# Servo motor with planetary gearbox

**Who and why**
- We sell drive units from a catalogue to builders of woodworking machines.
- They need one bolt-on unit for a feed or positioning axis, driving a pinion or pulley.
- We plan 2,000 a year.

**Performance**
- Motor: nominal 1.8 kW at 4,000 rpm, three-phase, 325 V, from an inverter giving 3.6 A continuous and 15 A peak.
- Reduction 5 : 1.
- Output: 18 N m continuous, 77 N m peak, 800 rpm. The structure must bear 82 N m.
- Radial load on the output shaft: 4 kN at mid-length.
- Backlash at the output: 12 minutes of arc at most.
- Resolver feedback and a winding temperature signal. No brake.

**Fits**
- Machine: bore 90 H7, four M8 threads on a 120 mm circle.
- Output shaft: 32 k6 x 58, key 10 x 8 x 50, M12 centre thread.
- Motor, shared with our motor range: IEC flange FF100 (pilot 80 j6, four 7 mm holes on a 100 mm circle), plain shaft 14 k6 x 30.
- Cables: M23 receptacles, 6 contacts for power and 12 for signals.

**Size and mass**
- At most 510 mm long with the shaft, 140 mm wide and 175 mm high over the receptacles.
- At most 17 kg, so that one fitter can lift it into place.

**Environment and service**
- Wood dust and splashes, IP54. Air up to 40 °C, no forced cooling.
- Lubricated for life. Any mounting attitude, stated with the order.
- The customer can exchange the motor without opening the gearbox.
- The resolver can be replaced without cutting a wire.

**Cost**
- Factory cost up to 650 euros.

## Design

## What the loads ask

The motor must give 4.2 N m continuously and 17 N m at peak. Through 5 : 1 that is 21 and 85 N m, which leaves 3 and 8 N m for losses. The structure is sized for 82 N m and for 4 kN at mid-shaft, 61 mm in front of the mounting face.

## Keeping 5 : 1 inside 140 mm

| Choice | Taken | Rejected, and why |
|---|---|---|
| Place of the motor | In line behind one planetary stage | Beside the gearbox, joined by a belt: shorter, but 120 mm of gearbox and 100 mm of motor make 220 mm across |
| Motor joint | Clamped shaft behind its own oil seal | Sun gear on the motor shaft: saves the 26 mm adapter, but removing the motor opens the oil |
| Output bearings | Two 32008 taper rollers, back to back | Two 6008 ball bearings in the same room: the front one sees about 11 kN, its whole static rating |
| Gear finish | Hobbed, case-hardened, tumbled | Ground teeth: less backlash, but 8,000 gears a year to grind, which the cost aim does not support |

## Teeth and backlash

Sun 18, three planets of 27 and ring 72 give 1 + 72/18 = 5. At module 1.25 the planets orbit at 28.125 mm. With equal sharing, each sun mesh carries 82/5/3/0.01125 = 486 N. Over 16 mm of face that is about 710 MPa of contact pressure at the sun, which calls for a hard case. At the ring it is about 360 MPa, so the ring stays as tempered and is not warped by a quench.

Each gear's teeth are thinned by 0.04 mm to take up run-out from hardening. That makes 0.08 mm in each mesh, and 0.08/28.125 rad, or 10 minutes, at the output, plus needle-bearing play.

## Four kilonewtons in front of the flange

The taper bearings' effective centres lie about 35 mm apart, the front one 46 mm behind the load. The front bearing takes 4 x (46 + 35)/35 = 9.3 kN and the rear one 5.3 kN. A nut draws both cones against a spacer, whose ground length sets the preload. At the shaft shoulder, bending is 4,000 x 29/3,217 = 36 MPa.

Carrier and output shaft are one piece, and each planet axle is held at both ends.

The output housing is ductile iron. In aluminium, 70 K of warming would open the 68 mm seats by about 0.055 mm against the cups, more than their 0.04 mm grip.

The 120 mm ring gear covers half of each mounting screw's line. The flange corners are therefore milled flat, and M8 x 20 hexagon screws are tightened with a spanner from the side. There are 25.5 mm between seat and ring gear, and the screw is nominally 25.3 mm long over its head; one at the long end of its tolerance has to be tipped in from outside.

## Letting the sun find its centre

The motor's shaft enters a slit sleeve inside the slit input shaft. One M6 screw closes a clamp ring round both. I estimate a grip of 56 N m against the 17 N m needed. The motor's bearings then carry the sun. The input bearing sits in an O-ring with 0.07 mm of play on diameter, so it does not fight them.

## A motor that cools itself

The stator is 85 mm outside, 42 mm in the bore and 100 mm long. Rated torque asks for 4.2/(2π x 0.021² x 0.1) = 15 kPa of shear in the gap, and the peak for 61 kPa. The air gap is 0.7 mm. At 3.6 A the 0.85 mm wire carries 6.3 A/mm². Six poles in 18 slots would cog every 20 degrees, so four magnet rings stand 5 degrees apart.

The stack is shrunk into a ribbed aluminium housing with 0.08 mm of grip. Aluminium outgrows steel by about 0.001 mm per kelvin here, so the grip is gone a little above 100 °C. A retaining adhesive carries torque and heat beyond that.

## How 2,000 a year are made

| Pieces | Material | Process and what it asks |
|---|---|---|
| Output housing | Ductile iron | Sand-cast round a core, then turned; 2.5 mm stock, draft |
| Output shaft with carrier | 42CrMo4 | Upset forging, turned, milled, ground |
| Ring gear | 42CrMo4 | Turned from tempered hollow bar; broached, so the teeth run right through |
| Sun, 3 planets | 16MnCr5 | Turned, hobbed, case-hardened |
| 3 planet axles | 100Cr6 | Turned, hardened, ground |
| 6 thrust washers | Spring steel | Stamped |
| Input shaft, clamp ring | 42CrMo4 | Turned and slit |
| Preload nut, bearing spacer, reducing sleeve, motor shaft | C45 | Turned; all but the sleeve ground |
| Input housing, adapter plate | Aluminium 6061-T6 | Turned from bar, milled |
| Two shields, rear cover | Aluminium A380 | Die-cast; draft, even walls |
| Motor housing | Aluminium 6063-T6 | Extruded; one section for the whole length |
| 200 stator and 200 rotor sheets | M400-50A | Stamped, bonded |
| Liners, wedges, barriers, sleeves, head cover | PET, as the core of a class F laminate | Die-cut; wedges cut from drawn strip |
| Two balance rings | Aluminium 6061-T6 | Turned |
| 3 resolver cleats | 11SMnPb30 | Turned |
| Cover gasket | NBR | Die-cut |
| Rating plates | PET | Die-cut |

Bearings, seals, circlips, magnets, winding wire, resolver, receptacles and fasteners are bought.

## Wires that let the ends come off

Three phase leads drop through the housing to the front winding head. The earth lead goes to its own M4 screw in the bottom wall. The resolver's six wires pass a plug and socket in the rear shield, with a loop of slack in front of it. No wire crosses a moving joint.

## Assembly and service

1. Wind and impregnate the stator, and shrink the heated housing over it. Wire earth and receptacles while both ends are open.
2. Insert the rotor with its front shield, close the rear, set the resolver and fit the cover.
3. Put rear cone, spacer, planets and axles on the output shaft. Fit it in its housing, then front cone, nut and seal.
4. Add ring gear and input housing, tighten four long M6 screws and fill with oil: 50 ml lying, 80 ml upright.
5. Fit clamp and adapter, slide the motor in, tighten its flange, then the clamp through a plugged hole.

To exchange the motor, first lower or prop a vertical or sloping axis, then undo the clamp and four flange screws. The oil stays behind the input seal.

## Check against the brief

| Target | Verdict |
|---|---|
| Nominal 1.8 kW at 4,000 rpm | To be tested; 4.2 N m x 419 rad/s = 1.76 kW |
| 18 and 77 N m at 800 rpm; 325 V, 3.6 and 15 A | To be tested; 77 N m at 800 rpm is doubtful: back EMF of 17 x 419/45 = 158 V and about 26 V in cold copper leave too little of 188 V a phase for reactance. Work out the torque curve; more voltage or a slower peak needs the buyer's answer |
| 5 : 1 | Met, exactly |
| 82 N m | To be tested, with load sharing and clamp; the sun's 710 MPa compares with about 1,500 for a hard case |
| 4 kN radial | To be tested; bearing life must first be worked out, for hours the buyer has to name. The shaft's 36 MPa, even tripled by notches, is far below some 350 MPa of fatigue strength |
| Backlash 12 minutes | To be tested; 10 nominal, and needle play alone can use up the other 2. Add up the tolerances, then thin the teeth less or pair axles with bearings |
| Resolver, temperature signal, no brake | Met; the unpowered shaft can be driven backwards |
| Machine, shaft, motor and cable fits | Met as drawn: 90 g6, 9 mm holes on 120 mm; 32 k6 x 58; 80 j6, 14 k6 x 30; M23 with 6 and 12 contacts |
| 510 x 140 x 175 mm | Met: 461 x 127 x 157 mm |
| 17 kg | To be weighed; estimate 14 to 15 kg |
| IP54, 40 °C air | To be tested |
| Oil for life, any attitude | To be tested; the fill depends on the attitude |
| Motor and resolver exchange | Met |
| 650 euros | Not costed, which must be done before release; served by unground teeth and the extruded housing |

The weakest spot is the closed oil space. With no vent, I estimate up to 0.46 bar at rated load in 40 °C air, and the output seal bears 0.5. That is too close for an estimate: calculate and measure the pressure, or fit a short-lipped seal like the input's. Backlash, the price of unground teeth, and peak torque at 800 rpm stay open. Above 100 °C the stator relies on its adhesive. An upright unit with its shaft up also needs grease in the output bearings.

Without power, or with the motor off for exchange, a vertical or sloping axis can drop on someone. The brief wants no brake in the unit, so the machine must have a spring-applied one on the axis itself, where it still holds with the motor off. Catalogue and manual must make this a condition of use and forbid such an axis without it; the buyer has yet to agree.

design.py (build123d, millimetres) builds the pieces and their assembly, and ends with product, the parts list, where each made piece names the folder of its shop programs. Its other words: bodies: what moves as one, the first standing still; joins: how the copies of a body hold; joints: a tree, each at 0 in the pose drawn; couples: gears, screws, belts and cables; cables: drawn only; order: each copy with the way it comes from, and how far; show: about six seconds of the product at work; stands: false if it is held, hung or bolted down; mounted: what a wall, door or bench holds; planet: wheels on a carrier; carries: the load of its use; yearly: how many are made in a year; spec: the ratings, loads, sizes and flows of such a product; drives: what moves each axis; tools: tool points with their payload. Part 1 of 3:

FILE: design.py
"""Servo motor with a single-stage planetary gearbox: 1.8 kW at 4000 rpm, 5 : 1, resolver, no brake."""
import math

from build123d import *

# A piece's z is the unit's axis, from the output towards the motor. Angles run from the far side (+y) over the top.
# Turned outlines are rows of (diameter, z) or (diameter, z, chamfer).

PITCH = {3: 0.5, 4: 0.7, 5: 0.8, 6: 1, 12: 1.75}  # metric coarse threads
LEAD_IN, RAMP = 0.5, 1  # a chamfer, and the length of a small step that leads onto a seat
AIR = 160  # a diameter outside every blank
SEAT_GRIP = 0.01  # k6 shaft under a bearing's inner ring
CONE_GRIP, CUP_GRIP, NEEDLE_GRIP = 0.025, 0.04, 0.025  # m6 under the cones, P7 round the cups, N7 round the needle bearings
OUTER_GRIP = 0.02  # N7 in aluminium round the motor's located bearing, which has C3 play
SLIP = 0.03  # play of a spigot in its recess; both are finish-turned, g6 in H7
SHOULDER_R = 1  # at the root of both shaft ends
SAND_STOCK, DIE_STOCK = 2.5, 0.8  # machining stock on castings
DRAFT, CORE_DRAFT, CORE_ROOT, DIE_ROOT, RIB = 1, 2.5, 0.8, 0.6, 2.5  # outside and in pockets

# Bought bearings and seals: bore, outside, width; the ball bearings also the inner ring's rim, ball and number of balls
TAPER = (40, 68, 19)  # 32008
TAPER_CUP, TAPER_ROLLER, TAPER_ROLLERS = 14.5, 6.6, 22
TAPER_ANGLE, TAPER_LEAN, TAPER_APEX, TAPER_REACH = 13.86, 12.36, -114.3, 126.15
NEEDLE = (15, 21, 12)  # HK1512
NEEDLE_D, NEEDLES, NEEDLE_WALL = 2, 20, 1
INPUT_BEARING = (25, 47, 12, 32, 6.35, 10)  # 6005, open, so that the oil passes through it to the seal
FRONT_BEARING = (20, 47, 14, 28.6, 7.94, 8)  # 6204
REAR_BEARING = (15, 35, 11, 21.4, 5.95, 8)  # 6202
OUTPUT_SEAL = (50, 72, 8)
INPUT_SEAL = (24, 40, 7)  # its track is smaller than the bearing that passes over it
WAVE_SPRING = (29, 34.6, 0.4, 1.7)  # bore, outside, sheet, working height; 3.8 when free
# Circlips: groove diameter, groove width, thickness, lug, back, plier hole, gap
BORE_CLIP = (49.5, 1.85, 1.75, 6.4, 4.4, 2.5, 7.3)  # DIN 472 47
AXLE_CLIP = (16.8, 1.1, 1, 3.8, 2, 1.7, 4.2)  # DIN 472 16
INPUT_CLIP = (23.9, 1.3, 1.2, 4.4, 3, 2, 4.2)  # DIN 471 25
HUB_CLIP = (21, 1.3, 1.2, 4.2, 2.8, 2, 3.6)  # DIN 471 22
MOTOR_CLIP = (19, 1.3, 1.2, 4, 2.6, 2, 3.6)  # DIN 471 20
CORD, CORD_ROOM, CORD_SQUEEZED = 1.5, 2.1, 1.2  # O-rings and their grooves

# Output housing
PILOT_D, PILOT_L = 90, 30  # g6, into the machine's bore
PILOT_RELIEF_D, PILOT_RELIEF_W = 89.4, 2.5
FLANGE_SIDE, CORNER_D, FLANGE_T, CORNER_CHAMFER = 120, 140, 9, 0.8
MOUNT_CIRCLE, MOUNT_HOLE, MOUNT_CHAMFER = 120, 9, 0.4  # for four ISO 4017 M8 x 20 of class 10.9 on ISO 7089 washers, tightened from the side with a spanner
SEAT_R, SEAT_EDGE, SEAT_DEPTH = 40, 51.6, 1.5  # each corner is milled flat for head, washer and spanner
NECK_D, NECK_END, NECK_ROOT = 119, 33, 3.5
SCOOP_FLOOR, SCOOP_R, SCOOP_BLEND = 51.5, 300, 12
CUP_SHOULDER_D, CUP_SHOULDER_L = 62, 5  # between the two bearing cups
CASE_D = 120
CASE_SPIGOT_D, CASE_SPIGOT_L, CASE_RECESS_L = 95, 3.8, 4.2
GEAR_ROOM_D, GEAR_ROOM_FRONT = 86, 22  # round the carrier
CASE_CIRCLE, CASE_HOLE, CASE_SCREW_L, CASE_THREAD = 107, 6.4, 60, 14  # four M6
CASE_ANGLES = (0, 90, 180, 270)
DOWEL_D, DOWEL_L, DOWEL_ANGLES = 5, 40, (100, 280)
DOWEL_HOLE, DOWEL_MOUTH = 5.1, 5.8  # the dowels are tight in the ring only: they clock the housings, which the spigots centre

# Gears: the ratio is 1 + ring / sun
MODULE, PRESSURE_ANGLE, THINNING = 1.25, 20, 0.04  # 0.08 in each mesh, which takes up the quench's run-out; 10 minutes of backlash at the output
SUN_TEETH, PLANET_TEETH, PLANETS = 18, 27, 3
RING_TEETH = SUN_TEETH + 2 * PLANET_TEETH
RATIO = 1 + RING_TEETH / SUN_TEETH
ORBIT = MODULE * (SUN_TEETH + PLANET_TEETH) / 2
PLANET_ANGLES = [k * 360 / PLANETS for k in range(PLANETS)]
RING_L = 25
PLANET_W, SUN_W = 16, 20
SUN_SHANK_D, SUN_SHANK_L, SUN_GRIP = 16, 15, 0.04  # it ends short of the input bearing's seat, which it would swell
WASHER_BORE, WASHER_D, WASHER_T, PLANET_PLAY = 15.2, 26, 1, 0.4

# Output shaft and carrier
SHAFT_D, SHAFT_L, SHOULDER_PROUD = 32, 58, 2  # k6
KEY_L, KEY_W, KEY_H, KEYWAY_DEPTH, KEY_START = 50, 10, 8, 5, 5  # DIN 6885 A
KEYWAY_W = KEY_W - 0.03  # P9
END_THREAD, END_THREAD_L, END_MOUTH = 12, 28, 16  # DIN 332 D M12
NUT_THREAD, NUT_PITCH, NUT_THREAD_L, NUT_RELIEF_D = 40, 1.5, 6, 37.6
NUT_BACK = 0.8  # behind the shoulder, so that no hub touches the nut
NUT_PILOT, NUT_PILOT_L = TAPER[0] + 0.06, 3.7  # the bearing's seat centres the nut and the seal's track on it
NUT_HOLE, NUT_HOLE_L, NUT_HOLE_CIRCLE = 3, 4, 45  # for a face spanner
SPACER_BORE, SPACER_D = 40.1, 46  # between the cones; its length is ground to suit and sets the preload
CONE_SHOULDER_D, CONE_SHOULDER_L = 50, 1
CARRIER_D, CARRIER_BORE, CARRIER_BACK = 82, 33, 9
WINDOW_W, WINDOW_R, WINDOW_FLOOR = 43, 5, 7.5
AXLE_L, AXLE_HEAD_D, AXLE_HEAD_L, AXLE_SUNK = 32, 16, 6, 2.5  # the raceway, 15 h6, passes freely through the head's bore
AXLE_GRIP = 0.03  # both bores are R7
KNOCK_OUT, KNOCK_OUT_CIRCLE = 3, 67.2  # a punch reaches each axle past the rear cone
OUTPUT_TURN = 230  # where the key stands

# Input housing, input shaft and clamp
INPUT_L, INPUT_RIM = 38, 5.5
POCKET_FLOOR, POCKET_R, POCKET_SHIFT, POCKET_ROOT = 46, 16, 2.5, 3
GEAR_ROOM_BACK, INPUT_BEARING_AT, INPUT_THROAT = 8.5, 15, 37
# Once clamped, the motor's shaft carries the sun. The input bearing lies in an O-ring with this much play, so that it cannot fight the motor's bearings and the sun finds its own centre
INPUT_FLOAT, INPUT_END_FLOAT = 0.07, 0.4  # E7 on the diameter, and each way along the axis
ADAPTER_SPIGOT_D, ADAPTER_SPIGOT_L = 60, 2.5
COUNTERBORE_M6 = 10.5
OIL_PLUG_AT, OIL_PLUG_ANGLE, OIL_SEAT, OIL_SPOT, OIL_THREAD, OIL_THREAD_L = 10.5, 197, 57, 17, 10, 10  # DIN 908 M10 x 1
OIL_WAY_D, OIL_WAY_R, OIL_WAY_FLOOR = 12, 36.5, 16  # opens the whole port into the gear room
COLLAR_D, HUB_D, HUB_BORE, HUB_BORE_L, HUB_L = 30, 22, 18, 26, 17.5
CLIP_LAND, CLAMP_PLAY = 2, 0.2  # behind the bearing's circlip, and between the loose clamp ring and its circlip
SLIT = 2
CLAMP_D, CLAMP_W, CLAMP_OFFSET, CLAMP_SEAT, CLAMP_SCREW_L = 50, 14, 16, 13, 25  # one M6 of class 12.9 at 18 N m; it holds 56 N m
BALANCE_HOLE, BALANCE_CIRCLE, BALANCE_ANGLES = 5.5, 37, (262, 286, 310)  # they make up for the slit and the step

# Adapter plate
ADAPTER_SIDE, ADAPTER_L = 126, 26
ADAPTER_CIRCLE, ADAPTER_SCREW_L, ADAPTER_SEAT, ADAPTER_THREAD = 96, 30, 18, 14  # four M6
ADAPTER_ANGLES = (20, 110, 200, 290)
ACCESS_AT, ACCESS_THREAD, ACCESS_THREAD_L, ACCESS_HEAD, ACCESS_HEAD_T = 10.5, 16, 11, 21, 1.2  # M16 x 1.5

# Front shield: IEC flange FF100
MOTOR_PILOT_D, MOTOR_PILOT_L, MOTOR_CIRCLE, MOTOR_HOLE = 80, 3, 100, 7  # the pilot is j6, and the adapter's recess G7
MOTOR_SCREW_L, MOTOR_THREAD = 20, 15
DIAGONALS = (45, 135, 225, 315)
SHIELD_SIDE, SHIELD_CORNER_D, SHIELD_FLANGE, FRONT_SHIELD_L = 102, 120, 7.5, 19
NOTCH_WALL, NOTCH_FLOOR = 30, 44.6  # room for the flange screws' heads
SHIELD_WALL, SHIELD_SPIGOT_L, FRONT_BEARING_AT, FRONT_THROAT = 4, 4.5, 3, 38
TIE_Y, TIE_Z, TIE_HOLE, TIE_COUNTERBORE, TIE_THREAD = 25, 41, 5.5, 9.5, 14  # four M5 at each end
TIES = [(i * TIE_Y, j * TIE_Z) for i, j in ((1, 1), (-1, 1), (-1, -1), (1, -1))]
FRONT_TIE_SEAT, FRONT_TIE_L, REAR_TIE_SEAT, REAR_TIE_L = 5.5, 25, 4.5, 16

# Motor housing; grooves are (middle, width, depth)
HOUSING_SIDE, HOUSING_L, RIB_EDGE = 100, 188, 33.5
SIDE_GROOVES = [(3.2, 3.2, 3.5), (9, 3.6, 4), (16.3, 4.2, 5.5), (24.4, 5, 6.5), (30, 1.5, 2)]
TOP_GROOVES = [(20, 3, 3), (26, 3.6, 4), (30, 1.5, 2)]
BOTTOM_GROOVES = [(at, wide, min(deep, 4)) for at, wide, deep in SIDE_GROOVES[1:]]  # the middle stays solid for the earth screw
RIB_TIP_R = 0.7
EXTRUDED_BORE, STATOR_STOP_D, STACK_AT = 83, 84, 45
POWER_AT, SIGNAL_AT, LEAD_HOLE = 14.5, 171.5, 16
EARTH_AT, EARTH_SEAT, EARTH_SPOT = 12.5, 42.6, 11.5  # M4 in the bottom wall; a straight driver reaches it through the power leads' hole

# Stator: 6 coils a phase, wound from one wire, in star. With warm magnets 3.6 A give 4.2 N m, and 15 A give 17
TURNS, WIRE_D = 27, 0.85  # two coil sides share a slot, and fill 50% of it; one fills 44% of a head
STATOR_D, STATOR_BORE, STACK_L, SHEET, SHRINK_FIT = 85, 42, 100, 0.5, 0.08  # the fit centres the stack; above 100 C its adhesive carries torque and heat
SHEETS = round(STACK_L / SHEET)
SLOTS, TOOTH_W, SLOT_MOUTH, TOOTH_TIP, SLOT_START, SLOT_CENTRE = 18, 3.8, 2, 22, 23, 32
SLOT_TURN = -10  # where the first slot stands
FILM, SLEEVE_PROUD, WEDGE_T, WEDGE_LAP = 0.25, 2, 0.5, 3  # a wedge is stiff enough to be pushed in, and its legs lie inside the liner
HEAD_D, HEAD_GAP, TIER_GAP = 82.5, 3.5, 2
HEAD_BORES, HEAD_HEIGHTS = (72, 72, 60), (7, 7, 4)  # the tiers of U, V and W
RISER_W, RISER_L, RISER_R = 9.5, 10.5, 35  # where the wires turn out of a slot into the head
LINER_SHORT = 0.5  # a liner runs on through the tiers of the other phases, to this far from its own
BARRIER_BORE, TAB_W, TAB_R = 71.5, 12, 28.5  # a barrier's tabs cover the risers
HEAD_COVER_BORE = 44  # the cover parts the rear head from sensor and signal wires
SENSOR_D, SENSOR_L, SENSOR_R = 3, 10, 37
LEAD_D, LINK_D, SIGNAL_D, LEAD_R = 1.8, 1.1, 0.8, 26.5  # over the insulation, and where they meet the coils

# Rotor
POLES, CORE_D, CORE_BORE, CORE_GRIP, NIB_H = 6, 34, 22, 0.04, 1
MAGNET_T, MAGNET_ARC, MAGNETS_IN_ROW, BANDAGE_T = 3, 54, 4, 0.3
SKEW_STEP = 360 / SLOTS / MAGNETS_IN_ROW  # each ring of magnets is turned so far on with its sheets, which cancels the cogging
MAGNET_L, SHEETS_A_MAGNET = STACK_L / MAGNETS_IN_ROW, SHEETS // MAGNETS_IN_ROW
ROTOR_D = CORE_D + 2 * MAGNET_T
BALANCE_W, BALANCE_GRIP = 6, 0.06  # aluminium on steel, still tight 90 K warmer
BALANCE_SEAT = 23  # the front ring passes clear over the core's seat
MOTOR_SHAFT_D, MOTOR_SHAFT_L = 14, 30  # k6
FRONT_SHOULDER_D, REAR_SHOULDER_D, RESOLVER_SHOULDER_D = 26, 19, 14.5
RESOLVER_THREAD, RESOLVER_PITCH, RESOLVER_NUT_H = 10, 1, 5

# Rear shield, resolver and cover
REAR_SHIELD_L, REAR_FLAT, REAR_CHAMFER = 13, 62, 1.5
REAR_HUB_L, REAR_BEARING_AT, REAR_THROAT = 8, -6, 27
CREEP_RING_AT = -0.5  # an O-ring keeps the floating bearing from turning in its aluminium seat
RESOLVER_D, RESOLVER_L, RESOLVER_AT, RESOLVER_BORE, RESOLVER_ROTOR_D, RESOLVER_ROTOR_L = 52.4, 24, 10, 12, 32, 22  # size 21
RESOLVER_RIM, RESOLVER_GROOVE_D, RESOLVER_GROOVE_W = 5, 48.4, 5
CLEAT_R, CLEAT_ANGLES, CLEAT_D, CLEAT_FOOT_D, CLEAT_T, CLEAT_HOLE = 29.3, (75, 195, 315), 8.5, 6, 1.5, 3.2
CLEAT_BITE = 0.15  # the foot is this much short, so that the screw's force goes into the resolver's rim
CLEAT_FOOT_L = RESOLVER_AT + RESOLVER_RIM - REAR_SHIELD_L - CLEAT_BITE
WIRE_R, WIRE_ANGLE, WIRE_PITCH, WIRE_ROOM_D = 30.5, 135, 1.5, 70  # where the resolver's plug stands, and the recess for its loop of wire
PLUG_WINDOW, PLUG_BODY = (5, 15, 1.5), (3, 10, 5)  # across, along and corner; across, along and how deep it goes in
COVER_CIRCLE, COVER_HOLE, COVER_SCREW_L, COVER_THREAD = 100, 4.5, 10, 8  # four M4
GASKET_T, GASKET_SQUEEZED = 0.5, 0.42
COVER_FLANGE, COVER_L, HOOD_SIDE, HOOD_FLAT, HOOD_DRAFT, COVER_WALL = 3, 29, 71, 41, 3, 2.2

# Angled M23 connectors and rating plates
BASE_SIDE, BASE_T, BASE_SCREWS, BASE_COLLAR = 28, 4.5, 20, 11
BASE_SCREW_L, BASE_THREAD = 8, 5  # four M3
BARREL_D, BARREL_H, BARREL_END, BARREL_BORE, SOCKET_D = 26, 29, 23, 21, 20
M23, M23_END, CAP_END, CAP_D, CAP_GRIP_D = 23, 42, 45, 27, 29
INSERT_BACK, INSERT_FRONT, CONTACT_BACK, CONTACT_TIP = 19, 30, 14, 39
PLUG_KEY = (2, 1.6)
BASE_SEAL = 18
POWER_PINS = [(5.5, 30 + 60 * k) for k in range(6)]  # radius and angle
SIGNAL_PINS = [(6.3, 90 + 40 * k) for k in range(9)] + [(2.4, 30 + 120 * k) for k in range(3)]
POWER_PIN_D, SIGNAL_PIN_D = 2, 1
MOTOR_PLATE, MOTOR_PLATE_AT, PLATE_R = (70, 33), 95, 1
GEAR_PLATE, GEAR_PLATE_AT, GEAR_PLATE_ANGLE = (30, 32), 21, 101.5

# Stations along the axis, from the mounting face
AXIS_H = ADAPTER_SIDE / 2
X_SHOULDER = -PILOT_L - SHOULDER_PROUD
X_TIP = X_SHOULDER - SHAFT_L
X_NUT = X_SHOULDER + NUT_BACK
NUT_L = -TAPER[2] - X_NUT
X_CONE_BACK = CUP_SHOULDER_L + TAPER[2]
X_RING = NECK_END
X_INPUT = X_RING + RING_L
X_PLANET = X_RING + (RING_L - PLANET_W) / 2
WINDOW_L = PLANET_W + 2 * WASHER_T + PLANET_PLAY
X_WINDOW = X_RING + (RING_L - WINDOW_L) / 2
X_CARRIER_END = X_WINDOW + WINDOW_L + CARRIER_BACK
X_AXLE_END = X_CARRIER_END - AXLE_SUNK
X_SUN = X_PLANET - 1.5
X_INPUT_SHAFT = X_SUN + SUN_W
X_INPUT_BEARING = X_INPUT + INPUT_BEARING_AT
X_INPUT_CLIP = X_INPUT_BEARING - INPUT_END_FLOAT - BORE_CLIP[2]
X_ADAPTER = X_INPUT + INPUT_L
X_CLAMP = X_ADAPTER + ACCESS_AT - CLAMP_W / 2
X_MOTOR = X_ADAPTER + ADAPTER_L
X_HOUSING = X_MOTOR + FRONT_SHIELD_L
X_STACK = X_HOUSING + STACK_AT
X_REAR = X_HOUSING + HOUSING_L
X_RESOLVER = X_REAR + RESOLVER_AT
X_GASKET = X_REAR + REAR_SHIELD_L
X_COVER = X_GASKET + GASKET_SQUEEZED
X_MOTOR_SHAFT = X_MOTOR - MOTOR_SHAFT_L
INPUT_SHAFT_L = X_CLAMP + HUB_L - X_INPUT_SHAFT
CASE_SEAT = CASE_SCREW_L - RING_L - (CASE_THREAD - 2)
DOWEL_DEPTH = (DOWEL_L - RING_L) / 2

ON_FLOOR = (Align.CENTER, Align.CENTER, Align.MIN)
HANGING = (Align.CENTER, Align.CENTER, Align.MAX)


# Sketches and features that pieces share

def polar(radius, angle):
    return radius * math.cos(math.radians(angle)), radius * math.sin(math.radians(angle))


def on_circle(diameter, angles):
    return [polar(diameter / 2, a) for a in angles]


def corners(rows):
    """A turned outline as (radius, z) points, with its chamfers worked in."""
    points, out = [(row[0] / 2, row[1]) for row in rows], []
    for k, row in enumerate(rows):
        if len(row) == 2:
            out.append(points[k])
            continue
        for near in (points[k - 1], points[(k + 1) % len(rows)]):
            share = row[2] / math.dist(points[k], near)
            out.append(tuple(a + (b - a) * share for a, b in zip(points[k], near)))
    return out


def turned(rows):
    with BuildSketch(Plane.XZ) as half:
        with BuildLine():
            Polyline(*corners(rows), close=True)
        make_face()
    return half.sketch


def blends(points):
    """For each (x, y) or (x, y, radius) corner of an outline: the corner itself, or start, middle and end of its arc."""
    out = []
    for k, (x, y, *radius) in enumerate(points):
        here = Vector(x, y)
        back, on = ((Vector(*p[:2]) - here).normalized() for p in (points[k - 1], points[(k + 1) % len(points)]))
        half = math.acos(back.dot(on)) / 2
        out.append([here + back * (r / math.tan(half)) for r in radius] + [here + (back + on).normalized() * (r / math.sin(half) - r) for r in radius]
                   + [here + on * (r / math.tan(half)) for r in radius] or [here])
    return out


def rounded(points):
    arcs = blends(points)
    edges = [Edge.make_line(before[-1], arc[0]) for before, arc in zip(arcs[-1:] + arcs, arcs) if (before[-1] - arc[0]).length > 1e-6]
    face = Face(Wire(edges + [Edge.make_three_point_arc(*arc) for arc in arcs if len(arc) == 3]))
    return face if face.normal_at().Z > 0 else -face


def clipped_square(side, diameter, z=0):
    with BuildSketch(Plane.XY.offset(z)) as flat:
        Rectangle(side, side)
        Circle(diameter / 2, mode=Mode.INTERSECT)
    return flat.sketch


def octagon_points(side, flat):
    a, b = side / 2, flat / 2
    return [(a, -b), (a, b), (b, a), (-b, a), (-a, b), (-a, -b), (-b, -a), (b, -a)]


def octagon(side, flat, radius, z=0):
    return Pos(0, 0, z) * rounded([(*p, radius) for p in octagon_points(side, flat)])


def facing(z, way):
    """The face at z that looks along +z (way 1) or -z (way -1); holes go into it."""
    return Plane((0, 0, z), x_dir=(1, 0, 0), z_dir=(0, 0, way))


def spots(points, z, way):
    return Locations(*[Pos(x, y) * facing(z, way).location for x, y in points])


def cored(sketch, depth):
    """A pocket in a die casting, with draft and a rounded floor; down from the sketch if depth is negative."""
    with BuildPart() as pocket:
        extrude(sketch, depth, taper=CORE_DRAFT)
        fillet(pocket.edges().group_by(Axis.Z)[-1 if depth > 0 else 0], CORE_ROOT)
    return pocket.part


def circles_at(casting, z):
    return [e for e in casting.edges() if e.is_closed and abs(e.center().Z - z) < 1e-3]


def root_at(shaft, diameter, z):
    return [e for e in circles_at(shaft, z) if abs(2 * e.radius - diameter) < 0.1]


def cored_hole(diameter, depth):
    """A tapered lead, which is drilled to size later."""
    Cone(diameter / 2 - depth * math.tan(math.radians(CORE_DRAFT)), diameter / 2, depth, align=HANGING, mode=Mode.SUBTRACT)


def drill_depth(size, thread):
    return thread + 2.5 * PITCH[size]


def tapped_hole(size, thread):
    CounterBoreHole((size - PITCH[size]) / 2, size / 2, thread, drill_depth(size, thread))


def involute(teeth, radii, thinning):
    """(radius, half angle) along one flank of a tooth."""
    pitch, alpha = MODULE * teeth / 2, math.radians(PRESSURE_ANGLE)
    base, half = pitch * math.cos(alpha), (math.pi * MODULE / 2 - thinning) / 2 / pitch + math.tan(alpha) - alpha
    rolls = [math.acos(min(base / r, 1)) for r in radii]
    return [(r, math.degrees(half - math.tan(a) + a)) for r, a in zip(radii, rolls)]


def gear_flank(teeth, addendum, dedendum, thinning):
    pitch = MODULE * teeth / 2
    root, tip = pitch - dedendum * MODULE, pitch + addendum * MODULE
    start = max(root, pitch * math.cos(math.radians(PRESSURE_ANGLE)))
    return root, involute(teeth, [start + (tip - start) * f for f in (0, 0.15, 0.4, 0.7, 1)], thinning)


def gear(teeth, addendum=1, dedendum=1.25, thinning=THINNING):
    """Involute teeth, the first on +x."""
    root, flank = gear_flank(teeth, addendum, dedendum, thinning)
    (start, foot), (tip, land), step = flank[0], flank[-1], 360 / teeth
    with BuildLine() as tooth:
        for side in (-1, 1):
            Spline(*[polar(r, side * half) for r, half in flank])
            if start > root:
                Line(polar(root, side * foot), polar(start, side * foot))
        ThreePointArc(polar(tip, -land), (tip, 0), polar(tip, land))
        ThreePointArc(polar(root, foot), polar(root, step / 2), polar(root, step - foot))
    return Face(Wire([edge.rotate(Axis.Z, k * step) for k in range(teeth) for edge in tooth.edges()]))


# Gearbox

def output_housing_core():
    front, back, floor = -PILOT_L - SAND_STOCK, NECK_END + CASE_SPIGOT_L + SAND_STOCK, GEAR_ROOM_FRONT + SAND_STOCK
    seat, shoulder, room = (d - 2 * SAND_STOCK for d in (TAPER[1], CUP_SHOULDER_D, GEAR_ROOM_D))
    return [(0, front), (seat, front), (seat, -SAND_STOCK - 3), (shoulder, -SAND_STOCK), (shoulder, CUP_SHOULDER_L + SAND_STOCK), (seat, CUP_SHOULDER_L + SAND_STOCK + 3),
            (seat, floor), (room, floor, 2), (room, back), (0, back)]


def output_housing_casting():
    lean, pilot, core = math.tan(math.radians(DRAFT + 0.5)), PILOT_D + 2 * SAND_STOCK, output_housing_core()
    front, back = core[0][1], core[-1][1]
    with BuildPart() as casting:
        with Locations((0, 0, -SAND_STOCK)):
            Cylinder(AIR / 2, FLANGE_T + SAND_STOCK, align=ON_FLOOR)
        with BuildSketch(Plane.XY.offset(FLANGE_T)) as neck:
            Circle(NECK_D / 2)
            with Locations(*[polar(SCOOP_FLOOR + SCOOP_R, a) for a in DIAGONALS]):
                Circle(SCOOP_R, mode=Mode.SUBTRACT)
            fillet([v for v in neck.vertices() if abs(v.Y) > 1], SCOOP_BLEND)
        extrude(amount=back - FLANGE_T, taper=DRAFT)
        fillet([e for e in casting.edges() if abs(e.center().Z - FLANGE_T) < 1e-3 and (e @ 0).length < AIR / 2 - 5], NECK_ROOT)
        extrude(clipped_square(FLANGE_SIDE + 0.2, CORNER_D + 0.2, -SAND_STOCK), back + SAND_STOCK, taper=DRAFT, mode=Mode.INTERSECT)
        revolve(turned([(0, front), (pilot, front), (pilot + 2 * PILOT_L * lean, -SAND_STOCK), (0, -SAND_STOCK)]), Axis.Z)
        fillet(circles_at(casting, -SAND_STOCK), SAND_STOCK)
        revolve(turned(core), Axis.Z, mode=Mode.SUBTRACT)
    return casting.part


def output_housing_outline():
    spigot, end, seal, seat = CASE_SPIGOT_D - SLIP, NECK_END + CASE_SPIGOT_L, OUTPUT_SEAL[2] - PILOT_L + 0.5, TAPER[1] - CUP_GRIP
    pilot, corner = PILOT_D - 0.02, CORNER_D - 2 * CORNER_CHAMFER
    return [(OUTPUT_SEAL[1], -PILOT_L, LEAD_IN), (pilot, -PILOT_L, 1), (pilot, -PILOT_RELIEF_W), (PILOT_RELIEF_D, -PILOT_RELIEF_W), (PILOT_RELIEF_D, 0), (corner, 0),
            (AIR, (AIR - corner) / 2), (AIR, NECK_END), (spigot, NECK_END), (spigot, end, 0.3), (GEAR_ROOM_D, end, LEAD_IN), (GEAR_ROOM_D, GEAR_ROOM_FRONT),
            (seat, GEAR_ROOM_FRONT, 1), (seat, CUP_SHOULDER_L), (CUP_SHOULDER_D, CUP_SHOULDER_L), (CUP_SHOULDER_D, 0), (seat, 0), (seat, seal, LEAD_IN), (OUTPUT_SEAL[1], seal)]


def make_output_housing():
    with BuildPart() as housing:
        add(output_housing_casting())
        revolve(turned(output_housing_outline()), Axis.Z, mode=Mode.INTERSECT)
        with BuildSketch(Plane.XY.offset(FLANGE_T - SEAT_DEPTH)):
            with PolarLocations(SEAT_EDGE + SEAT_R, 4, DIAGONALS[0]):
                Circle(SEAT_R)
        extrude(amount=NECK_END, mode=Mode.SUBTRACT)
        for z, way in ((0, -1), (FLANGE_T - SEAT_DEPTH, 1)):
            with spots(on_circle(MOUNT_CIRCLE, DIAGONALS), z, way):
                CounterSinkHole(MOUNT_HOLE / 2, MOUNT_HOLE / 2 + MOUNT_CHAMFER, FLANGE_T, 90)
        with spots(on_circle(CASE_CIRCLE, CASE_ANGLES), NECK_END, 1):
            tapped_hole(6, CASE_THREAD)
        with spots(on_circle(CASE_CIRCLE, DOWEL_ANGLES), NECK_END, 1):
            CounterSinkHole(DOWEL_HOLE / 2, DOWEL_MOUTH / 2, DOWEL_DEPTH + 1, 90)
    return housing.part


def output_shaft_outline():
    """From the tip."""
    seat, front, end = TAPER[0] + CONE_GRIP, X_CONE_BACK + CONE_SHOULDER_L - X_TIP, X_CARRIER_END - X_TIP
    relief, step, floor = SHAFT_L + NUT_BACK + NUT_THREAD_L + 0.2, X_NUT + NUT_L - NUT_PILOT_L - X_TIP, X_SUN - 1.5 - X_TIP
    return [(0, 0), (SHAFT_D + SEAT_GRIP, 0, 1), (SHAFT_D + SEAT_GRIP, SHAFT_L), (NUT_THREAD, SHAFT_L, 1), (NUT_THREAD, relief), (NUT_RELIEF_D, relief), (NUT_RELIEF_D, step),
            (seat, step, LEAD_IN), (seat, front - CONE_SHOULDER_L), (CONE_SHOULDER_D, front - CONE_SHOULDER_L), (CONE_SHOULDER_D, front), (CARRIER_D, front, 1), (CARRIER_D, end, 1),
            (CARRIER_BORE, end, 1), (CARRIER_BORE, floor), (0, floor)]


def make_output_shaft():
    with BuildPart() as shaft:
        revolve(turned(output_shaft_outline()), Axis.Z)
        fillet(root_at(shaft, SHAFT_D, SHAFT_L), SHOULDER_R)
        with spots([(0, 0)], 0, -1):
            tapped_hole(END_THREAD, END_THREAD_L)
            CounterSinkHole(END_THREAD / 2, END_MOUTH / 2, 5, 60)
        with BuildSketch(Plane.YZ.offset(SHAFT_D / 2 - KEYWAY_DEPTH)):
            with Locations((0, KEY_START + KEY_L / 2)):
                SlotOverall(KEY_L, KEYWAY_W, rotation=90)
        extrude(amount=KEY_H, mode=Mode.SUBTRACT)
        for angle in PLANET_ANGLES:
            side = Plane(Rot(0, 0, angle) * Plane.YZ.location)
            with BuildSketch(side.offset(WINDOW_FLOOR)):
                with Locations((0, X_WINDOW + WINDOW_L / 2 - X_TIP)):
                    RectangleRounded(WINDOW_W, WINDOW_L, WINDOW_R)
            extrude(amount=CARRIER_D / 2, mode=Mode.SUBTRACT)
        with spots(on_circle(2 * ORBIT, PLANET_ANGLES), X_CARRIER_END - X_TIP, 1):
            CounterSinkHole((AXLE_HEAD_D - AXLE_GRIP) / 2, AXLE_HEAD_D / 2 + 0.3, CARRIER_BACK + 1, 90)
        with spots(on_circle(2 * ORBIT, PLANET_ANGLES), X_WINDOW - X_TIP, 1):
            Hole((NEEDLE[0] - AXLE_GRIP) / 2, X_WINDOW + AXLE_L - X_AXLE_END)
        with spots(on_circle(2 * ORBIT, PLANET_ANGLES), X_AXLE_END - X_TIP, 1):
            Cylinder(AXLE_CLIP[0] / 2, AXLE_CLIP[1], align=ON_FLOOR, mode=Mode.SUBTRACT)
        with spots(on_circle(KNOCK_OUT_CIRCLE, PLANET_ANGLES), X_WINDOW - X_TIP, 1):
            Hole(KNOCK_OUT / 2, X_WINDOW - X_CONE_BACK)
    return shaft.part


def preload_nut_outline():
    relief, pilot = NUT_THREAD + 0.5, NUT_L - NUT_PILOT_L
    return [(NUT_THREAD, 0, 0.3), (OUTPUT_SEAL[0], 0, 0.6), (OUTPUT_SEAL[0], NUT_L, LEAD_IN), (NUT_PILOT, NUT_L, 0.3), (NUT_PILOT, pilot), (relief, pilot), (relief, NUT_THREAD_L),
            (NUT_THREAD, NUT_THREAD_L)]


def make_preload_nut():
    with BuildPart() as nut:
        revolve(turned(preload_nut_outline()), Axis.Z)
        with spots(on_circle(NUT_HOLE_CIRCLE, CASE_ANGLES), 0, -1):
            Hole(NUT_HOLE / 2, NUT_HOLE_L)
    return nut.part


def bearing_spacer_outline():
    return [(SPACER_BORE, 0, 0.3), (SPACER_D, 0, 0.3), (SPACER_D, CUP_SHOULDER_L, 0.3), (SPACER_BORE, CUP_SHOULDER_L, 0.3)]


def make_bearing_spacer():
    with BuildPart() as spacer:
        revolve(turned(bearing_spacer_outline()), Axis.Z)
    return spacer.part


def ring_gear_outline():
    blank, room = MODULE * (RING_TEETH - 2) - 0.5, CASE_SPIGOT_D + 2 * CORD_ROOM
    front = [(blank, CASE_RECESS_L), (CASE_SPIGOT_D, CASE_RECESS_L), (CASE_SPIGOT_D, CORD_SQUEEZED, 0.3), (room, CORD_SQUEEZED), (room, 0), (CASE_D, 0, LEAD_IN)]
    return front + [(d, RING_L - z, *edge) for d, z, *edge in front[::-1]]


RING_GAPS = dict(teeth=RING_TEETH, addendum=1.25, dedendum=1, thinning=-THINNING)


def make_ring_gear():
    with BuildPart() as ring:
        revolve(turned(ring_gear_outline()), Axis.Z)
        with Locations(*on_circle(CASE_CIRCLE, CASE_ANGLES)):
            Hole(CASE_HOLE / 2)
        with spots(on_circle(CASE_CIRCLE, DOWEL_ANGLES), RING_L, 1):
            CounterSinkHole(DOWEL_D / 2, DOWEL_MOUTH / 2, RING_L, 90)
        extrude(gear(**RING_GAPS), RING_L, dir=(0, 0, 1), mode=Mode.SUBTRACT)
    return ring.part


def planet_outline():
    tips, bore = MODULE * (PLANET_TEETH + 2), NEEDLE[1] - NEEDLE_GRIP
    return [(bore, 0, LEAD_IN), (tips, 0, LEAD_IN), (tips, PLANET_W, LEAD_IN), (bore, PLANET_W, LEAD_IN)]


def make_planet():
    with BuildPart() as planet:
        revolve(turned(planet_outline()), Axis.Z)
        extrude(gear(PLANET_TEETH, addendum=1.1), PLANET_W, dir=(0, 0, 1), mode=Mode.INTERSECT)
    return planet.part


def planet_axle_outline():
    neck = AXLE_L - AXLE_HEAD_L
    return [(0, 0), (NEEDLE[0], 0, 0.8), (NEEDLE[0], neck), (AXLE_HEAD_D, neck + RAMP), (AXLE_HEAD_D, AXLE_L, 0.3), (0, AXLE_L)]


def make_planet_axle():
    with BuildPart() as axle:
        revolve(turned(planet_axle_outline()), Axis.Z)
    return axle.part


def make_ring(bore, outside, thick):
    with BuildPart() as ring:
        with BuildSketch():
            Circle(outside / 2)
            Circle(bore / 2, mode=Mode.SUBTRACT)
        extrude(amount=thick)
    return ring.part


def make_thrust_washer():
    return make_ring(WASHER_BORE, WASHER_D, WASHER_T)


def sun_gear_outline():
    tips, shank = MODULE * (SUN_TEETH + 2), SUN_SHANK_D + SUN_GRIP
    return [(0, 0), (tips, 0, 0.8), (tips, SUN_W, LEAD_IN), (shank, SUN_W, 0.4), (shank, SUN_W + SUN_SHANK_L, 1), (0, SUN_W + SUN_SHANK_L)]


def make_sun_gear():
    with BuildPart() as sun:
        revolve(turned(sun_gear_outline()), Axis.Z)
        extrude(gear(SUN_TEETH, addendum=1.1), SUN_W + SUN_SHANK_L, dir=(0, 0, 1), mode=Mode.INTERSECT)
    return sun.part


def input_shaft_outline():
    seat, collar, hub, tube = INPUT_BEARING[0] + SEAT_GRIP, X_INPUT_BEARING - X_INPUT_SHAFT, INPUT_SHAFT_L - HUB_L, HUB_D - 0.02
    groove, keeper, floor = collar + INPUT_BEARING[2] + INPUT_CLIP[2], hub + CLAMP_W + CLAMP_PLAY, INPUT_SHAFT_L - HUB_BORE_L
    return [(SUN_SHANK_D, 0, 0.8), (COLLAR_D, 0, LEAD_IN), (COLLAR_D, collar), (seat, collar, 0.3), (seat, groove - INPUT_CLIP[1]), (INPUT_CLIP[0], groove - INPUT_CLIP[1]),
            (INPUT_CLIP[0], groove), (seat, groove), (seat, groove + CLIP_LAND), (INPUT_SEAL[0], groove + CLIP_LAND + RAMP), (INPUT_SEAL[0], hub, 0.4), (tube, hub),
            (tube, keeper), (HUB_CLIP[0], keeper), (HUB_CLIP[0], keeper + HUB_CLIP[1]), (tube, keeper + HUB_CLIP[1]), (tube, INPUT_SHAFT_L, LEAD_IN),
            (HUB_BORE, INPUT_SHAFT_L, LEAD_IN), (HUB_BORE, floor, 0.4), (0, floor), (0, SUN_SHANK_L + 2), (SUN_SHANK_D, SUN_SHANK_L + 2, 0.4)]


def make_input_shaft():
    with BuildPart() as shaft:
        revolve(turned(input_shaft_outline()), Axis.Z)
        with Locations((0, 0, INPUT_SHAFT_L)):
            Box(SLIT, COLLAR_D, HUB_L - 0.5, align=HANGING, mode=Mode.SUBTRACT)
    return shaft.part


def reducing_sleeve_outline():
    bore = MOTOR_SHAFT_D + 2 * SEAT_GRIP
    return [(bore, 0, 0.3), (HUB_BORE - 0.02, 0, LEAD_IN), (HUB_BORE - 0.02, HUB_BORE_L, 0.3), (bore, HUB_BORE_L, LEAD_IN)]


def make_reducing_sleeve():
    with BuildPart() as sleeve:
        revolve(turned(reducing_sleeve_outline()), Axis.Z)
        Box(SLIT, HUB_BORE, HUB_BORE_L, align=(Align.CENTER, Align.MIN, Align.MIN), mode=Mode.SUBTRACT)
    return sleeve.part


def clamp_ring_outline():
    return [(HUB_D, 0, 0.2), (CLAMP_D, 0, LEAD_IN), (CLAMP_D, CLAMP_W, LEAD_IN), (HUB_D, CLAMP_W, LEAD_IN)]


def make_clamp_ring():
    with BuildPart() as ring:
        revolve(turned(clamp_ring_outline()), Axis.Z)
        Box(SLIT, CLAMP_D, CLAMP_W, align=(Align.CENTER, Align.MIN, Align.MIN), mode=Mode.SUBTRACT)
        with Locations((-CLAMP_SEAT, CLAMP_OFFSET - COUNTERBORE_M6 / 2)):  # a step for the screw's head
            Box(CLAMP_D, CLAMP_D, CLAMP_W, align=(Align.MAX, Align.MIN, Align.MIN), mode=Mode.SUBTRACT)
        with Locations(Plane((-CLAMP_SEAT, CLAMP_OFFSET, CLAMP_W / 2), z_dir=(-1, 0, 0))):
            CounterBoreHole(3, CASE_HOLE / 2, CLAMP_SEAT, CLAMP_D)  # M6 beyond the slit
        with Locations(*on_circle(BALANCE_CIRCLE, BALANCE_ANGLES)):
            Hole(BALANCE_HOLE / 2)
    return ring.part


def input_housing_outline():
    spigot, rear, end = CASE_SPIGOT_D - SLIP, ADAPTER_SPIGOT_D - SLIP, INPUT_L + ADAPTER_SPIGOT_L
    seat, groove, seal = INPUT_BEARING[1] + INPUT_FLOAT, X_INPUT_CLIP - X_INPUT, end - INPUT_SEAL[2] - 0.5
    shoulder, cord, gland = INPUT_BEARING_AT + INPUT_BEARING[2] + INPUT_END_FLOAT, INPUT_BEARING_AT + (INPUT_BEARING[2] - CORD_ROOM) / 2, INPUT_BEARING[1] + 2 * CORD_SQUEEZED
    return [(GEAR_ROOM_D, -CASE_SPIGOT_L, LEAD_IN), (spigot, -CASE_SPIGOT_L, 0.3), (spigot, 0), (CASE_D, 0, LEAD_IN), (CASE_D, INPUT_L, 0.3), (rear, INPUT_L), (rear, end, LEAD_IN),
            (INPUT_SEAL[1], end, LEAD_IN), (INPUT_SEAL[1], seal), (INPUT_THROAT, seal), (INPUT_THROAT, shoulder), (seat, shoulder),
            (seat, cord + CORD_ROOM), (gland, cord + CORD_ROOM), (gland, cord), (seat, cord), (seat, groove + BORE_CLIP[1]),
            (BORE_CLIP[0], groove + BORE_CLIP[1]), (BORE_CLIP[0], groove), (seat, groove), (seat, GEAR_ROOM_BACK, LEAD_IN), (GEAR_ROOM_D, GEAR_ROOM_BACK)]


def oil_port():
    return Plane((*polar(OIL_SEAT, OIL_PLUG_ANGLE), OIL_PLUG_AT), x_dir=(0, 0, 1), z_dir=(*polar(1, OIL_PLUG_ANGLE), 0))


def make_input_housing():
    with BuildPart(mode=Mode.PRIVATE) as pocket:
        turn = POCKET_SHIFT - POCKET_R
        extrude(Pos(0, 0, INPUT_RIM) * rounded([(POCKET_FLOOR, turn, POCKET_R), (AIR / 2, turn), (AIR / 2, POCKET_FLOOR), (POCKET_FLOOR, POCKET_FLOOR)]), INPUT_L)
        fillet(pocket.edges().group_by(Axis.Z)[0], POCKET_ROOT)
    with BuildPart() as housing:
        revolve(turned(input_housing_outline()), Axis.Z)
        with PolarLocations(0, 4, DIAGONALS[0]):
            add(pocket.part, mode=Mode.SUBTRACT)
        with spots(on_circle(CASE_CIRCLE, CASE_ANGLES), INPUT_L, 1):
            CounterBoreHole(CASE_HOLE / 2, COUNTERBORE_M6 / 2, INPUT_L - CASE_SEAT, INPUT_L)
        with spots(on_circle(ADAPTER_CIRCLE, ADAPTER_ANGLES), INPUT_L, 1):
            tapped_hole(6, ADAPTER_THREAD)
        with spots(on_circle(CASE_CIRCLE, DOWEL_ANGLES), 0, -1):
            CounterSinkHole(DOWEL_HOLE / 2, DOWEL_MOUTH / 2, DOWEL_DEPTH + 1, 90)
        with spots([polar(OIL_WAY_R, OIL_PLUG_ANGLE)], GEAR_ROOM_BACK, -1):
            Hole(OIL_WAY_D / 2, OIL_WAY_FLOOR - GEAR_ROOM_BACK)
        with Locations(oil_port()):
            Cylinder(OIL_SPOT / 2, 5, align=ON_FLOOR, mode=Mode.SUBTRACT)
            CounterBoreHole(OIL_THREAD / 2 - 0.5, OIL_THREAD / 2, OIL_THREAD_L, OIL_SEAT - OIL_WAY_R)
    return housing.part


def adapter_plate_outline():
    recess, back = MOTOR_PILOT_D + SLIP, ADAPTER_L - MOTOR_PILOT_L - 0.5
    return [(ADAPTER_SPIGOT_D, 0, LEAD_IN), (CORNER_D, 0, LEAD_IN), (CORNER_D, ADAPTER_L, LEAD_IN), (recess, ADAPTER_L, LEAD_IN), (recess, back), (ADAPTER_SPIGOT_D, back, LEAD_IN)]


def access_port():
    return Plane((-ADAPTER_SIDE / 2, CLAMP_OFFSET, ACCESS_AT), x_dir=(0, 0, 1), z_dir=(-1, 0, 0))


def make_adapter_plate():
    with BuildPart() as plate:
        revolve(turned(adapter_plate_outline()), Axis.Z)
        Box(ADAPTER_SIDE, ADAPTER_SIDE, ADAPTER_L, align=ON_FLOOR, mode=Mode.INTERSECT)
        with spots(on_circle(ADAPTER_CIRCLE, ADAPTER_ANGLES), ADAPTER_L, 1):
            CounterBoreHole(CASE_HOLE / 2, COUNTERBORE_M6 / 2, ADAPTER_L - ADAPTER_SEAT, ADAPTER_L)
        with spots(on_circle(MOTOR_CIRCLE, DIAGONALS), ADAPTER_L, 1):
            tapped_hole(6, MOTOR_THREAD)
        with Locations(access_port()):
            CounterBoreHole(ACCESS_THREAD / 2 - 0.75, ACCESS_THREAD / 2, ACCESS_THREAD_L, ADAPTER_SIDE / 2)
    return plate.part


def make_gearbox_plate():
    with BuildPart() as plate:
        with BuildSketch(Plane.XZ):
            with Locations((CASE_D / 2 + FILM / 2, 0)):
                Rectangle(FILM, GEAR_PLATE[0])
        revolve(axis=Axis.Z, revolution_arc=math.degrees(GEAR_PLATE[1] / (CASE_D / 2)))
    return plate.part


# Motor

def front_shield_casting():
    stock, end, hub = DIE_STOCK, FRONT_SHIELD_L + SHIELD_SPIGOT_L + DIE_STOCK, FRONT_BEARING[1] / 2 + SHIELD_WALL + 0.5
    pilot, spigot, bore, throat = MOTOR_PILOT_D + 2 * stock, STATOR_D + 2 * stock, FRONT_BEARING[1] - 2 * stock, FRONT_THROAT - 2 * stock
    with BuildPart(mode=Mode.PRIVATE) as notch:
        inner = NOTCH_FLOOR * math.sqrt(2) - NOTCH_WALL
        extrude(Pos(0, 0, SHIELD_FLANGE) * rounded([(NOTCH_WALL, inner, 1), (inner, NOTCH_WALL, 1), (AIR / 2, NOTCH_WALL, 1), (NOTCH_WALL, AIR / 2, 1)]), end, taper=-DRAFT)
        fillet(notch.edges().group_by(Axis.Z)[0], DIE_ROOT)
    with BuildPart() as casting:
        extrude(clipped_square(SHIELD_SIDE, SHIELD_CORNER_D, -stock), FRONT_SHIELD_L + 2 * stock, taper=DRAFT)
        revolve(turned([(pilot - 9, -stock), (pilot - 8, -MOTOR_PILOT_L - stock), (pilot, -MOTOR_PILOT_L - stock), (pilot + 0.4, -stock)]), Axis.Z)
        revolve(turned([(0, FRONT_SHIELD_L), (spigot + 0.4, FRONT_SHIELD_L), (spigot, end), (0, end)]), Axis.Z)
        fillet(circles_at(casting, -stock) + circles_at(casting, FRONT_SHIELD_L + stock), DIE_ROOT)
        with PolarLocations(0, 4):
            add(notch.part, mode=Mode.SUBTRACT)
        with BuildSketch(Plane.XY.offset(end), mode=Mode.PRIVATE) as inside:  # four pockets between hub and ribs
            Circle(STATOR_D / 2 - 3)
            Circle(hub - 0.5, mode=Mode.SUBTRACT)
            Rectangle(STATOR_D, RIB, mode=Mode.SUBTRACT)
            Rectangle(RIB, STATOR_D, mode=Mode.SUBTRACT)
            fillet(inside.vertices(), 2.5)
        add(cored(inside.sketch, SHIELD_WALL - end), mode=Mode.SUBTRACT)
        with BuildSketch(Plane.XY.offset(-stock), mode=Mode.PRIVATE) as outside:  # cored behind the flange face
            Rectangle(SHIELD_SIDE - 6, 2 * NOTCH_WALL - 8)
            Rectangle(2 * TIE_Y - 14, SHIELD_SIDE - 6)
            Circle(STATOR_D / 2 + 0.5, mode=Mode.SUBTRACT)
            fillet(outside.vertices(), 1.6)
        add(cored(outside.sketch, FRONT_SHIELD_L - SHIELD_WALL + stock), mode=Mode.SUBTRACT)
        with spots(TIES, -stock, -1):
            cored_hole(TIE_COUNTERBORE - stock, FRONT_TIE_SEAT)
            cored_hole(TIE_HOLE - 0.2, FRONT_SHIELD_L - 1)
        with spots(on_circle(MOTOR_CIRCLE, DIAGONALS), -stock, -1):
            cored_hole(MOTOR_HOLE - stock, SHIELD_FLANGE - 1)
        revolve(turned([(0, -stock), (throat - 0.4, -stock), (throat, FRONT_BEARING_AT + stock), (bore - 1, FRONT_BEARING_AT + stock, 0.8), (bore + 0.4, end), (0, end)]), Axis.Z, mode=Mode.SUBTRACT)
    return casting.part


def front_shield_outline():
    pilot, spigot, end = MOTOR_PILOT_D, STATOR_D - SLIP, FRONT_SHIELD_L + SHIELD_SPIGOT_L
    seat, groove = FRONT_BEARING[1] - OUTER_GRIP, FRONT_BEARING_AT + FRONT_BEARING[2] + BORE_CLIP[2]
    return [(FRONT_THROAT, -MOTOR_PILOT_L), (pilot, -MOTOR_PILOT_L, LEAD_IN), (pilot, 0), (AIR, 0), (AIR, FRONT_SHIELD_L), (spigot, FRONT_SHIELD_L), (spigot, end, LEAD_IN), (seat, end, LEAD_IN),
            (seat, groove), (BORE_CLIP[0], groove), (BORE_CLIP[0], groove - BORE_CLIP[1]), (seat, groove - BORE_CLIP[1]), (seat, FRONT_BEARING_AT), (FRONT_THROAT, FRONT_BEARING_AT)]

def make_front_shield():
    with BuildPart() as shield:
        add(front_shield_casting())
        revolve(turned(front_shield_outline()), Axis.Z, mode=Mode.INTERSECT)
        with spots(on_circle(MOTOR_CIRCLE, DIAGONALS), 0, -1):
            Hole(MOTOR_HOLE / 2, SHIELD_FLANGE + 1)
        with spots(TIES, 0, -1):
            CounterBoreHole(TIE_HOLE / 2, TIE_COUNTERBORE / 2, FRONT_TIE_SEAT, FRONT_SHIELD_L)
    return shield.part


def housing_section():
    """The extrusion's outside as (x, y, corner radius), side by side round from +x."""
    half, inner, points = HOUSING_SIDE / 2, NOTCH_FLOOR * math.sqrt(2) - NOTCH_WALL + 0.3, []
    for angle, grooves in zip(CASE_ANGLES, (SIDE_GROOVES, TOP_GROOVES, SIDE_GROOVES, BOTTOM_GROOVES)):
        side = []
        for at, wide, deep in grooves:
            tip, root = min(RIB_TIP_R, wide / 3), round(wide * 0.3, 1)
            side += [(half, at - wide / 2, tip), (half - deep, at - wide * 0.38, root), (half - deep, at + wide * 0.38, root), (half, at + wide / 2, tip)]
        side += [(half, RIB_EDGE, 1.5), (inner, NOTCH_WALL - 0.3, 1)]
        c, s = polar(1, angle)
        points += [(round(x * c - y * s, 3), round(x * s + y * c, 3), r) for x, y, r in [(x, -y, r) for x, y, r in side[::-1]] + side]
    return points


def motor_housing_outline():
    stop, register = STACK_AT + STACK_L, HOUSING_L - SHIELD_SPIGOT_L - 1
    return [(STATOR_D, 0, LEAD_IN), (AIR, 0), (AIR, HOUSING_L), (STATOR_D, HOUSING_L, LEAD_IN), (STATOR_D, register), (STATOR_STOP_D, register), (STATOR_STOP_D, stop), (STATOR_D, stop)]


def make_motor_housing():
    with BuildPart() as housing:
        extrude(rounded(housing_section()), HOUSING_L)
        revolve(turned(motor_housing_outline()), Axis.Z, mode=Mode.INTERSECT)
        with Locations(*TIES):
            Hole((5 - PITCH[5]) / 2)  # extruded screw channels
        for z, way in ((0, -1), (HOUSING_L, 1)):
            with spots(TIES, z, way):
                Hole(2.5, TIE_THREAD)
        for at in (POWER_AT, SIGNAL_AT):
            with Locations(Plane((0, HOUSING_SIDE / 2, at), z_dir=(0, 1, 0))):
                CounterSinkHole(LEAD_HOLE / 2, LEAD_HOLE / 2 + LEAD_IN, 12, 90)
                with GridLocations(BASE_SCREWS, BASE_SCREWS, 2, 2):
                    tapped_hole(3, BASE_THREAD)  # blind, because they lie outside the O-ring
        with Locations(Plane((0, -EARTH_SEAT, EARTH_AT), z_dir=(0, 1, 0))):
            Cylinder(EARTH_SPOT / 2, 2, align=ON_FLOOR, mode=Mode.SUBTRACT)
            Hole(2, HOUSING_SIDE / 2 - EARTH_SEAT)  # M4, right through; the screw is set in sealant
    return housing.part


HALF_SLOT = 180 / SLOTS
SLOT_R = SLOT_CENTRE * math.sin(math.radians(HALF_SLOT)) - TOOTH_W / 2


def slot_wall(inset):
    """Where a slot's wall starts, where its round bottom starts, and the bottom's middle, inset from the iron."""
    along, radius = polar(1, HALF_SLOT), SLOT_R - inset
    bend = (SLOT_CENTRE - radius * along[1], radius * along[0])
    straight = (SLOT_CENTRE - SLOT_R * along[1] - SLOT_START) / along[0]
    return (bend[0] - straight * along[0], bend[1] - straight * along[1]), bend, (SLOT_CENTRE + radius, 0)


def slot(inset=0):
    start, bend, bottom = slot_wall(inset)
    with BuildSketch() as flat:
        with BuildLine():
            Polyline(bend, start, (start[0], -start[1]), (bend[0], -bend[1]))
            ThreePointArc((bend[0], -bend[1]), bottom, bend)
        make_face()
    return flat.sketch


def slot_mouth():
    start = slot_wall(0)[0]
    side = [(STATOR_BORE / 2 - 1, SLOT_MOUTH / 2), (TOOTH_TIP, SLOT_MOUTH / 2), start]
    return [(x, -y) for x, y in side] + side[::-1]


def make_stator_lamination():
    with BuildPart() as sheet:
        with BuildSketch():
            Circle((STATOR_D + SHRINK_FIT) / 2)
            Circle(STATOR_BORE / 2, mode=Mode.SUBTRACT)
            with PolarLocations(0, SLOTS):
                add(slot(), mode=Mode.SUBTRACT)
                add(rounded(slot_mouth()), mode=Mode.SUBTRACT)
        extrude(amount=SHEET)
    return sheet.part


def head_start(tier):
    """How far from the stack the heads of a tier (0, 1 or 2) begin."""
    return HEAD_GAP + sum(HEAD_HEIGHTS[:tier]) + tier * TIER_GAP


def head_reach(tier):
    return head_start(tier) + HEAD_HEIGHTS[tier]


def liner_length(tier):
    return STACK_L + 2 * (head_start(tier) - LINER_SHORT)


def make_slot_liner(tier):
    (a, b, c), (d, e, f) = slot_wall(0), slot_wall(FILM)
    with BuildPart() as liner:
        with BuildSketch():
            with BuildLine():
                for side in (-1, 1):
                    Polyline(*[(x, side * y) for x, y in (b, a, d, e)])
                ThreePointArc(b, c, (b[0], -b[1]))
                ThreePointArc(e, f, (e[0], -e[1]))
            make_face()
        extrude(amount=liner_length(tier), dir=(0, 0, 1))
    return liner.part


def wedge_outline(inset):
    """The outside (inset 0) or the inside (inset WEDGE_T) of the U-shaped wedge."""
    (x, y), (c, s), back = slot_wall(FILM + inset)[0], polar(1, HALF_SLOT), SLOT_START + inset
    side = [(back, y + (back - x) * s / c, WEDGE_T - inset / 2), (x + WEDGE_LAP * c, y + WEDGE_LAP * s)]
    return [(u, -v, *radius) for u, v, *radius in side] + side[::-1]


def make_slot_wedge():
    with BuildPart() as wedge:
        with BuildSketch():
            add(rounded(wedge_outline(0)))
            add(rounded(wedge_outline(WEDGE_T)), mode=Mode.SUBTRACT)
        extrude(amount=liner_length(0), dir=(0, 0, 1))
    return wedge.part


def make_coil(tier):
    """A phase: six sides a pole apart, and at each end a ring of heads, which lies behind the slots, so that the later phases pass inside it."""
    reach, high, bore = head_reach(tier), HEAD_HEIGHTS[tier], HEAD_BORES[tier]
    with BuildSketch() as side:
        add(slot(FILM))
        Rectangle(2 * wedge_outline(0)[1][0], STATOR_D, mode=Mode.SUBTRACT)
        add(rounded(wedge_outline(WEDGE_T)))
    with BuildPart() as coil:
        with BuildSketch(Plane.XY.offset(-reach)):
            with PolarLocations(0, POLES):
                add(side.sketch)
        extrude(amount=STACK_L + 2 * reach, dir=(0, 0, 1))
        for z in (-reach, STACK_L + reach - high):
            with BuildSketch(Plane.XZ):
                with Locations(((HEAD_D + bore) / 4, z + high / 2)):
                    RectangleRounded((HEAD_D - bore) / 2, high, 1.5)
            revolve(axis=Axis.Z)
            with BuildSketch(Plane.XY.offset(z)):
                with PolarLocations(RISER_R, POLES):
                    RectangleRounded(RISER_L, RISER_W, 3)
            extrude(amount=high)
    return coil.part


def make_phase_barrier():
    with BuildPart() as barrier:
        with BuildSketch():
            Circle(HEAD_D / 2)
            Circle(BARRIER_BORE / 2, mode=Mode.SUBTRACT)
            with PolarLocations(TAB_R, POLES):
                Rectangle(BARRIER_BORE / 2 + 1 - TAB_R, TAB_W, align=(Align.MIN, Align.CENTER))
        extrude(amount=FILM)
    return barrier.part


def make_head_cover():
    return make_ring(HEAD_COVER_BORE, HEAD_D, FILM)


SLEEVE_L = head_reach(2) + SLEEVE_PROUD


def make_head_sleeve():
    """Between a winding head and the housing."""
    return make_ring(HEAD_D, HEAD_D + 2 * FILM, SLEEVE_L)


def motor_shaft_outline():
    """From the drive end."""
    front, rear, core, ring = FRONT_BEARING[0] + SEAT_GRIP, REAR_BEARING[0] + SEAT_GRIP, CORE_BORE + CORE_GRIP, BALANCE_SEAT + CORE_GRIP
    groove, stack = MOTOR_SHAFT_L + FRONT_BEARING_AT - MOTOR_CLIP[2], X_STACK - X_MOTOR_SHAFT
    collar, core_end = MOTOR_SHAFT_L + FRONT_BEARING_AT + FRONT_BEARING[2], stack + STACK_L + BALANCE_W + 2
    bearing, resolver = X_REAR + REAR_BEARING_AT - X_MOTOR_SHAFT, X_RESOLVER - X_MOTOR_SHAFT
    nut, relief = resolver + RESOLVER_ROTOR_L, RESOLVER_THREAD - 1.6
    end = nut + RESOLVER_NUT_H + 1
    return [(0, 0), (MOTOR_SHAFT_D + SEAT_GRIP, 0, 0.8), (MOTOR_SHAFT_D + SEAT_GRIP, MOTOR_SHAFT_L), (front, MOTOR_SHAFT_L, 0.3), (front, groove), (MOTOR_CLIP[0], groove),
            (MOTOR_CLIP[0], groove + MOTOR_CLIP[1]), (front, groove + MOTOR_CLIP[1]), (front, collar), (FRONT_SHOULDER_D, collar, LEAD_IN), (FRONT_SHOULDER_D, stack - BALANCE_W, LEAD_IN),
            (ring, stack - BALANCE_W), (ring, stack - RAMP), (core, stack), (core, core_end, 1),
            (REAR_SHOULDER_D, core_end), (REAR_SHOULDER_D, bearing, 0.3), (rear, bearing), (rear, bearing + REAR_BEARING[2] + 0.5),
            (RESOLVER_SHOULDER_D, bearing + REAR_BEARING[2] + 1.5), (RESOLVER_SHOULDER_D, resolver), (RESOLVER_BORE - 0.02, resolver), (RESOLVER_BORE - 0.02, nut - 2.5, LEAD_IN),
            (relief, nut - 2.5), (relief, nut - 0.5), (RESOLVER_THREAD, nut - 0.5), (RESOLVER_THREAD, end, 0.8), (0, end)]


def make_motor_shaft():
    with BuildPart() as shaft:
        revolve(turned(motor_shaft_outline()), Axis.Z)
        fillet(root_at(shaft, MOTOR_SHAFT_D, MOTOR_SHAFT_L), SHOULDER_R)
    return shaft.part


NIB_W = CORE_D * math.sin(math.radians(180 / POLES - MAGNET_ARC / 2)) - 0.2


def make_rotor_lamination():
    with BuildPart() as sheet:
        with BuildSketch():
            Circle(CORE_D / 2)
            with PolarLocations(CORE_D / 2, POLES):  # nibs that space the magnets
                RectangleRounded(2 * NIB_H, NIB_W, 0.3)
            Circle(CORE_BORE / 2, mode=Mode.SUBTRACT)
        extrude(amount=SHEET)
    return sheet.part


def make_magnet():
    with BuildPart() as magnet:
        with BuildSketch(Plane.XZ):
            with Locations(((CORE_D + MAGNET_T) / 2, MAGNET_L / 2)):
                Rectangle(MAGNET_T, MAGNET_L)
        revolve(axis=Axis.Z, revolution_arc=MAGNET_ARC)
    return magnet.part


def make_bandage():
    return make_ring(ROTOR_D, ROTOR_D + 2 * BANDAGE_T, STACK_L)
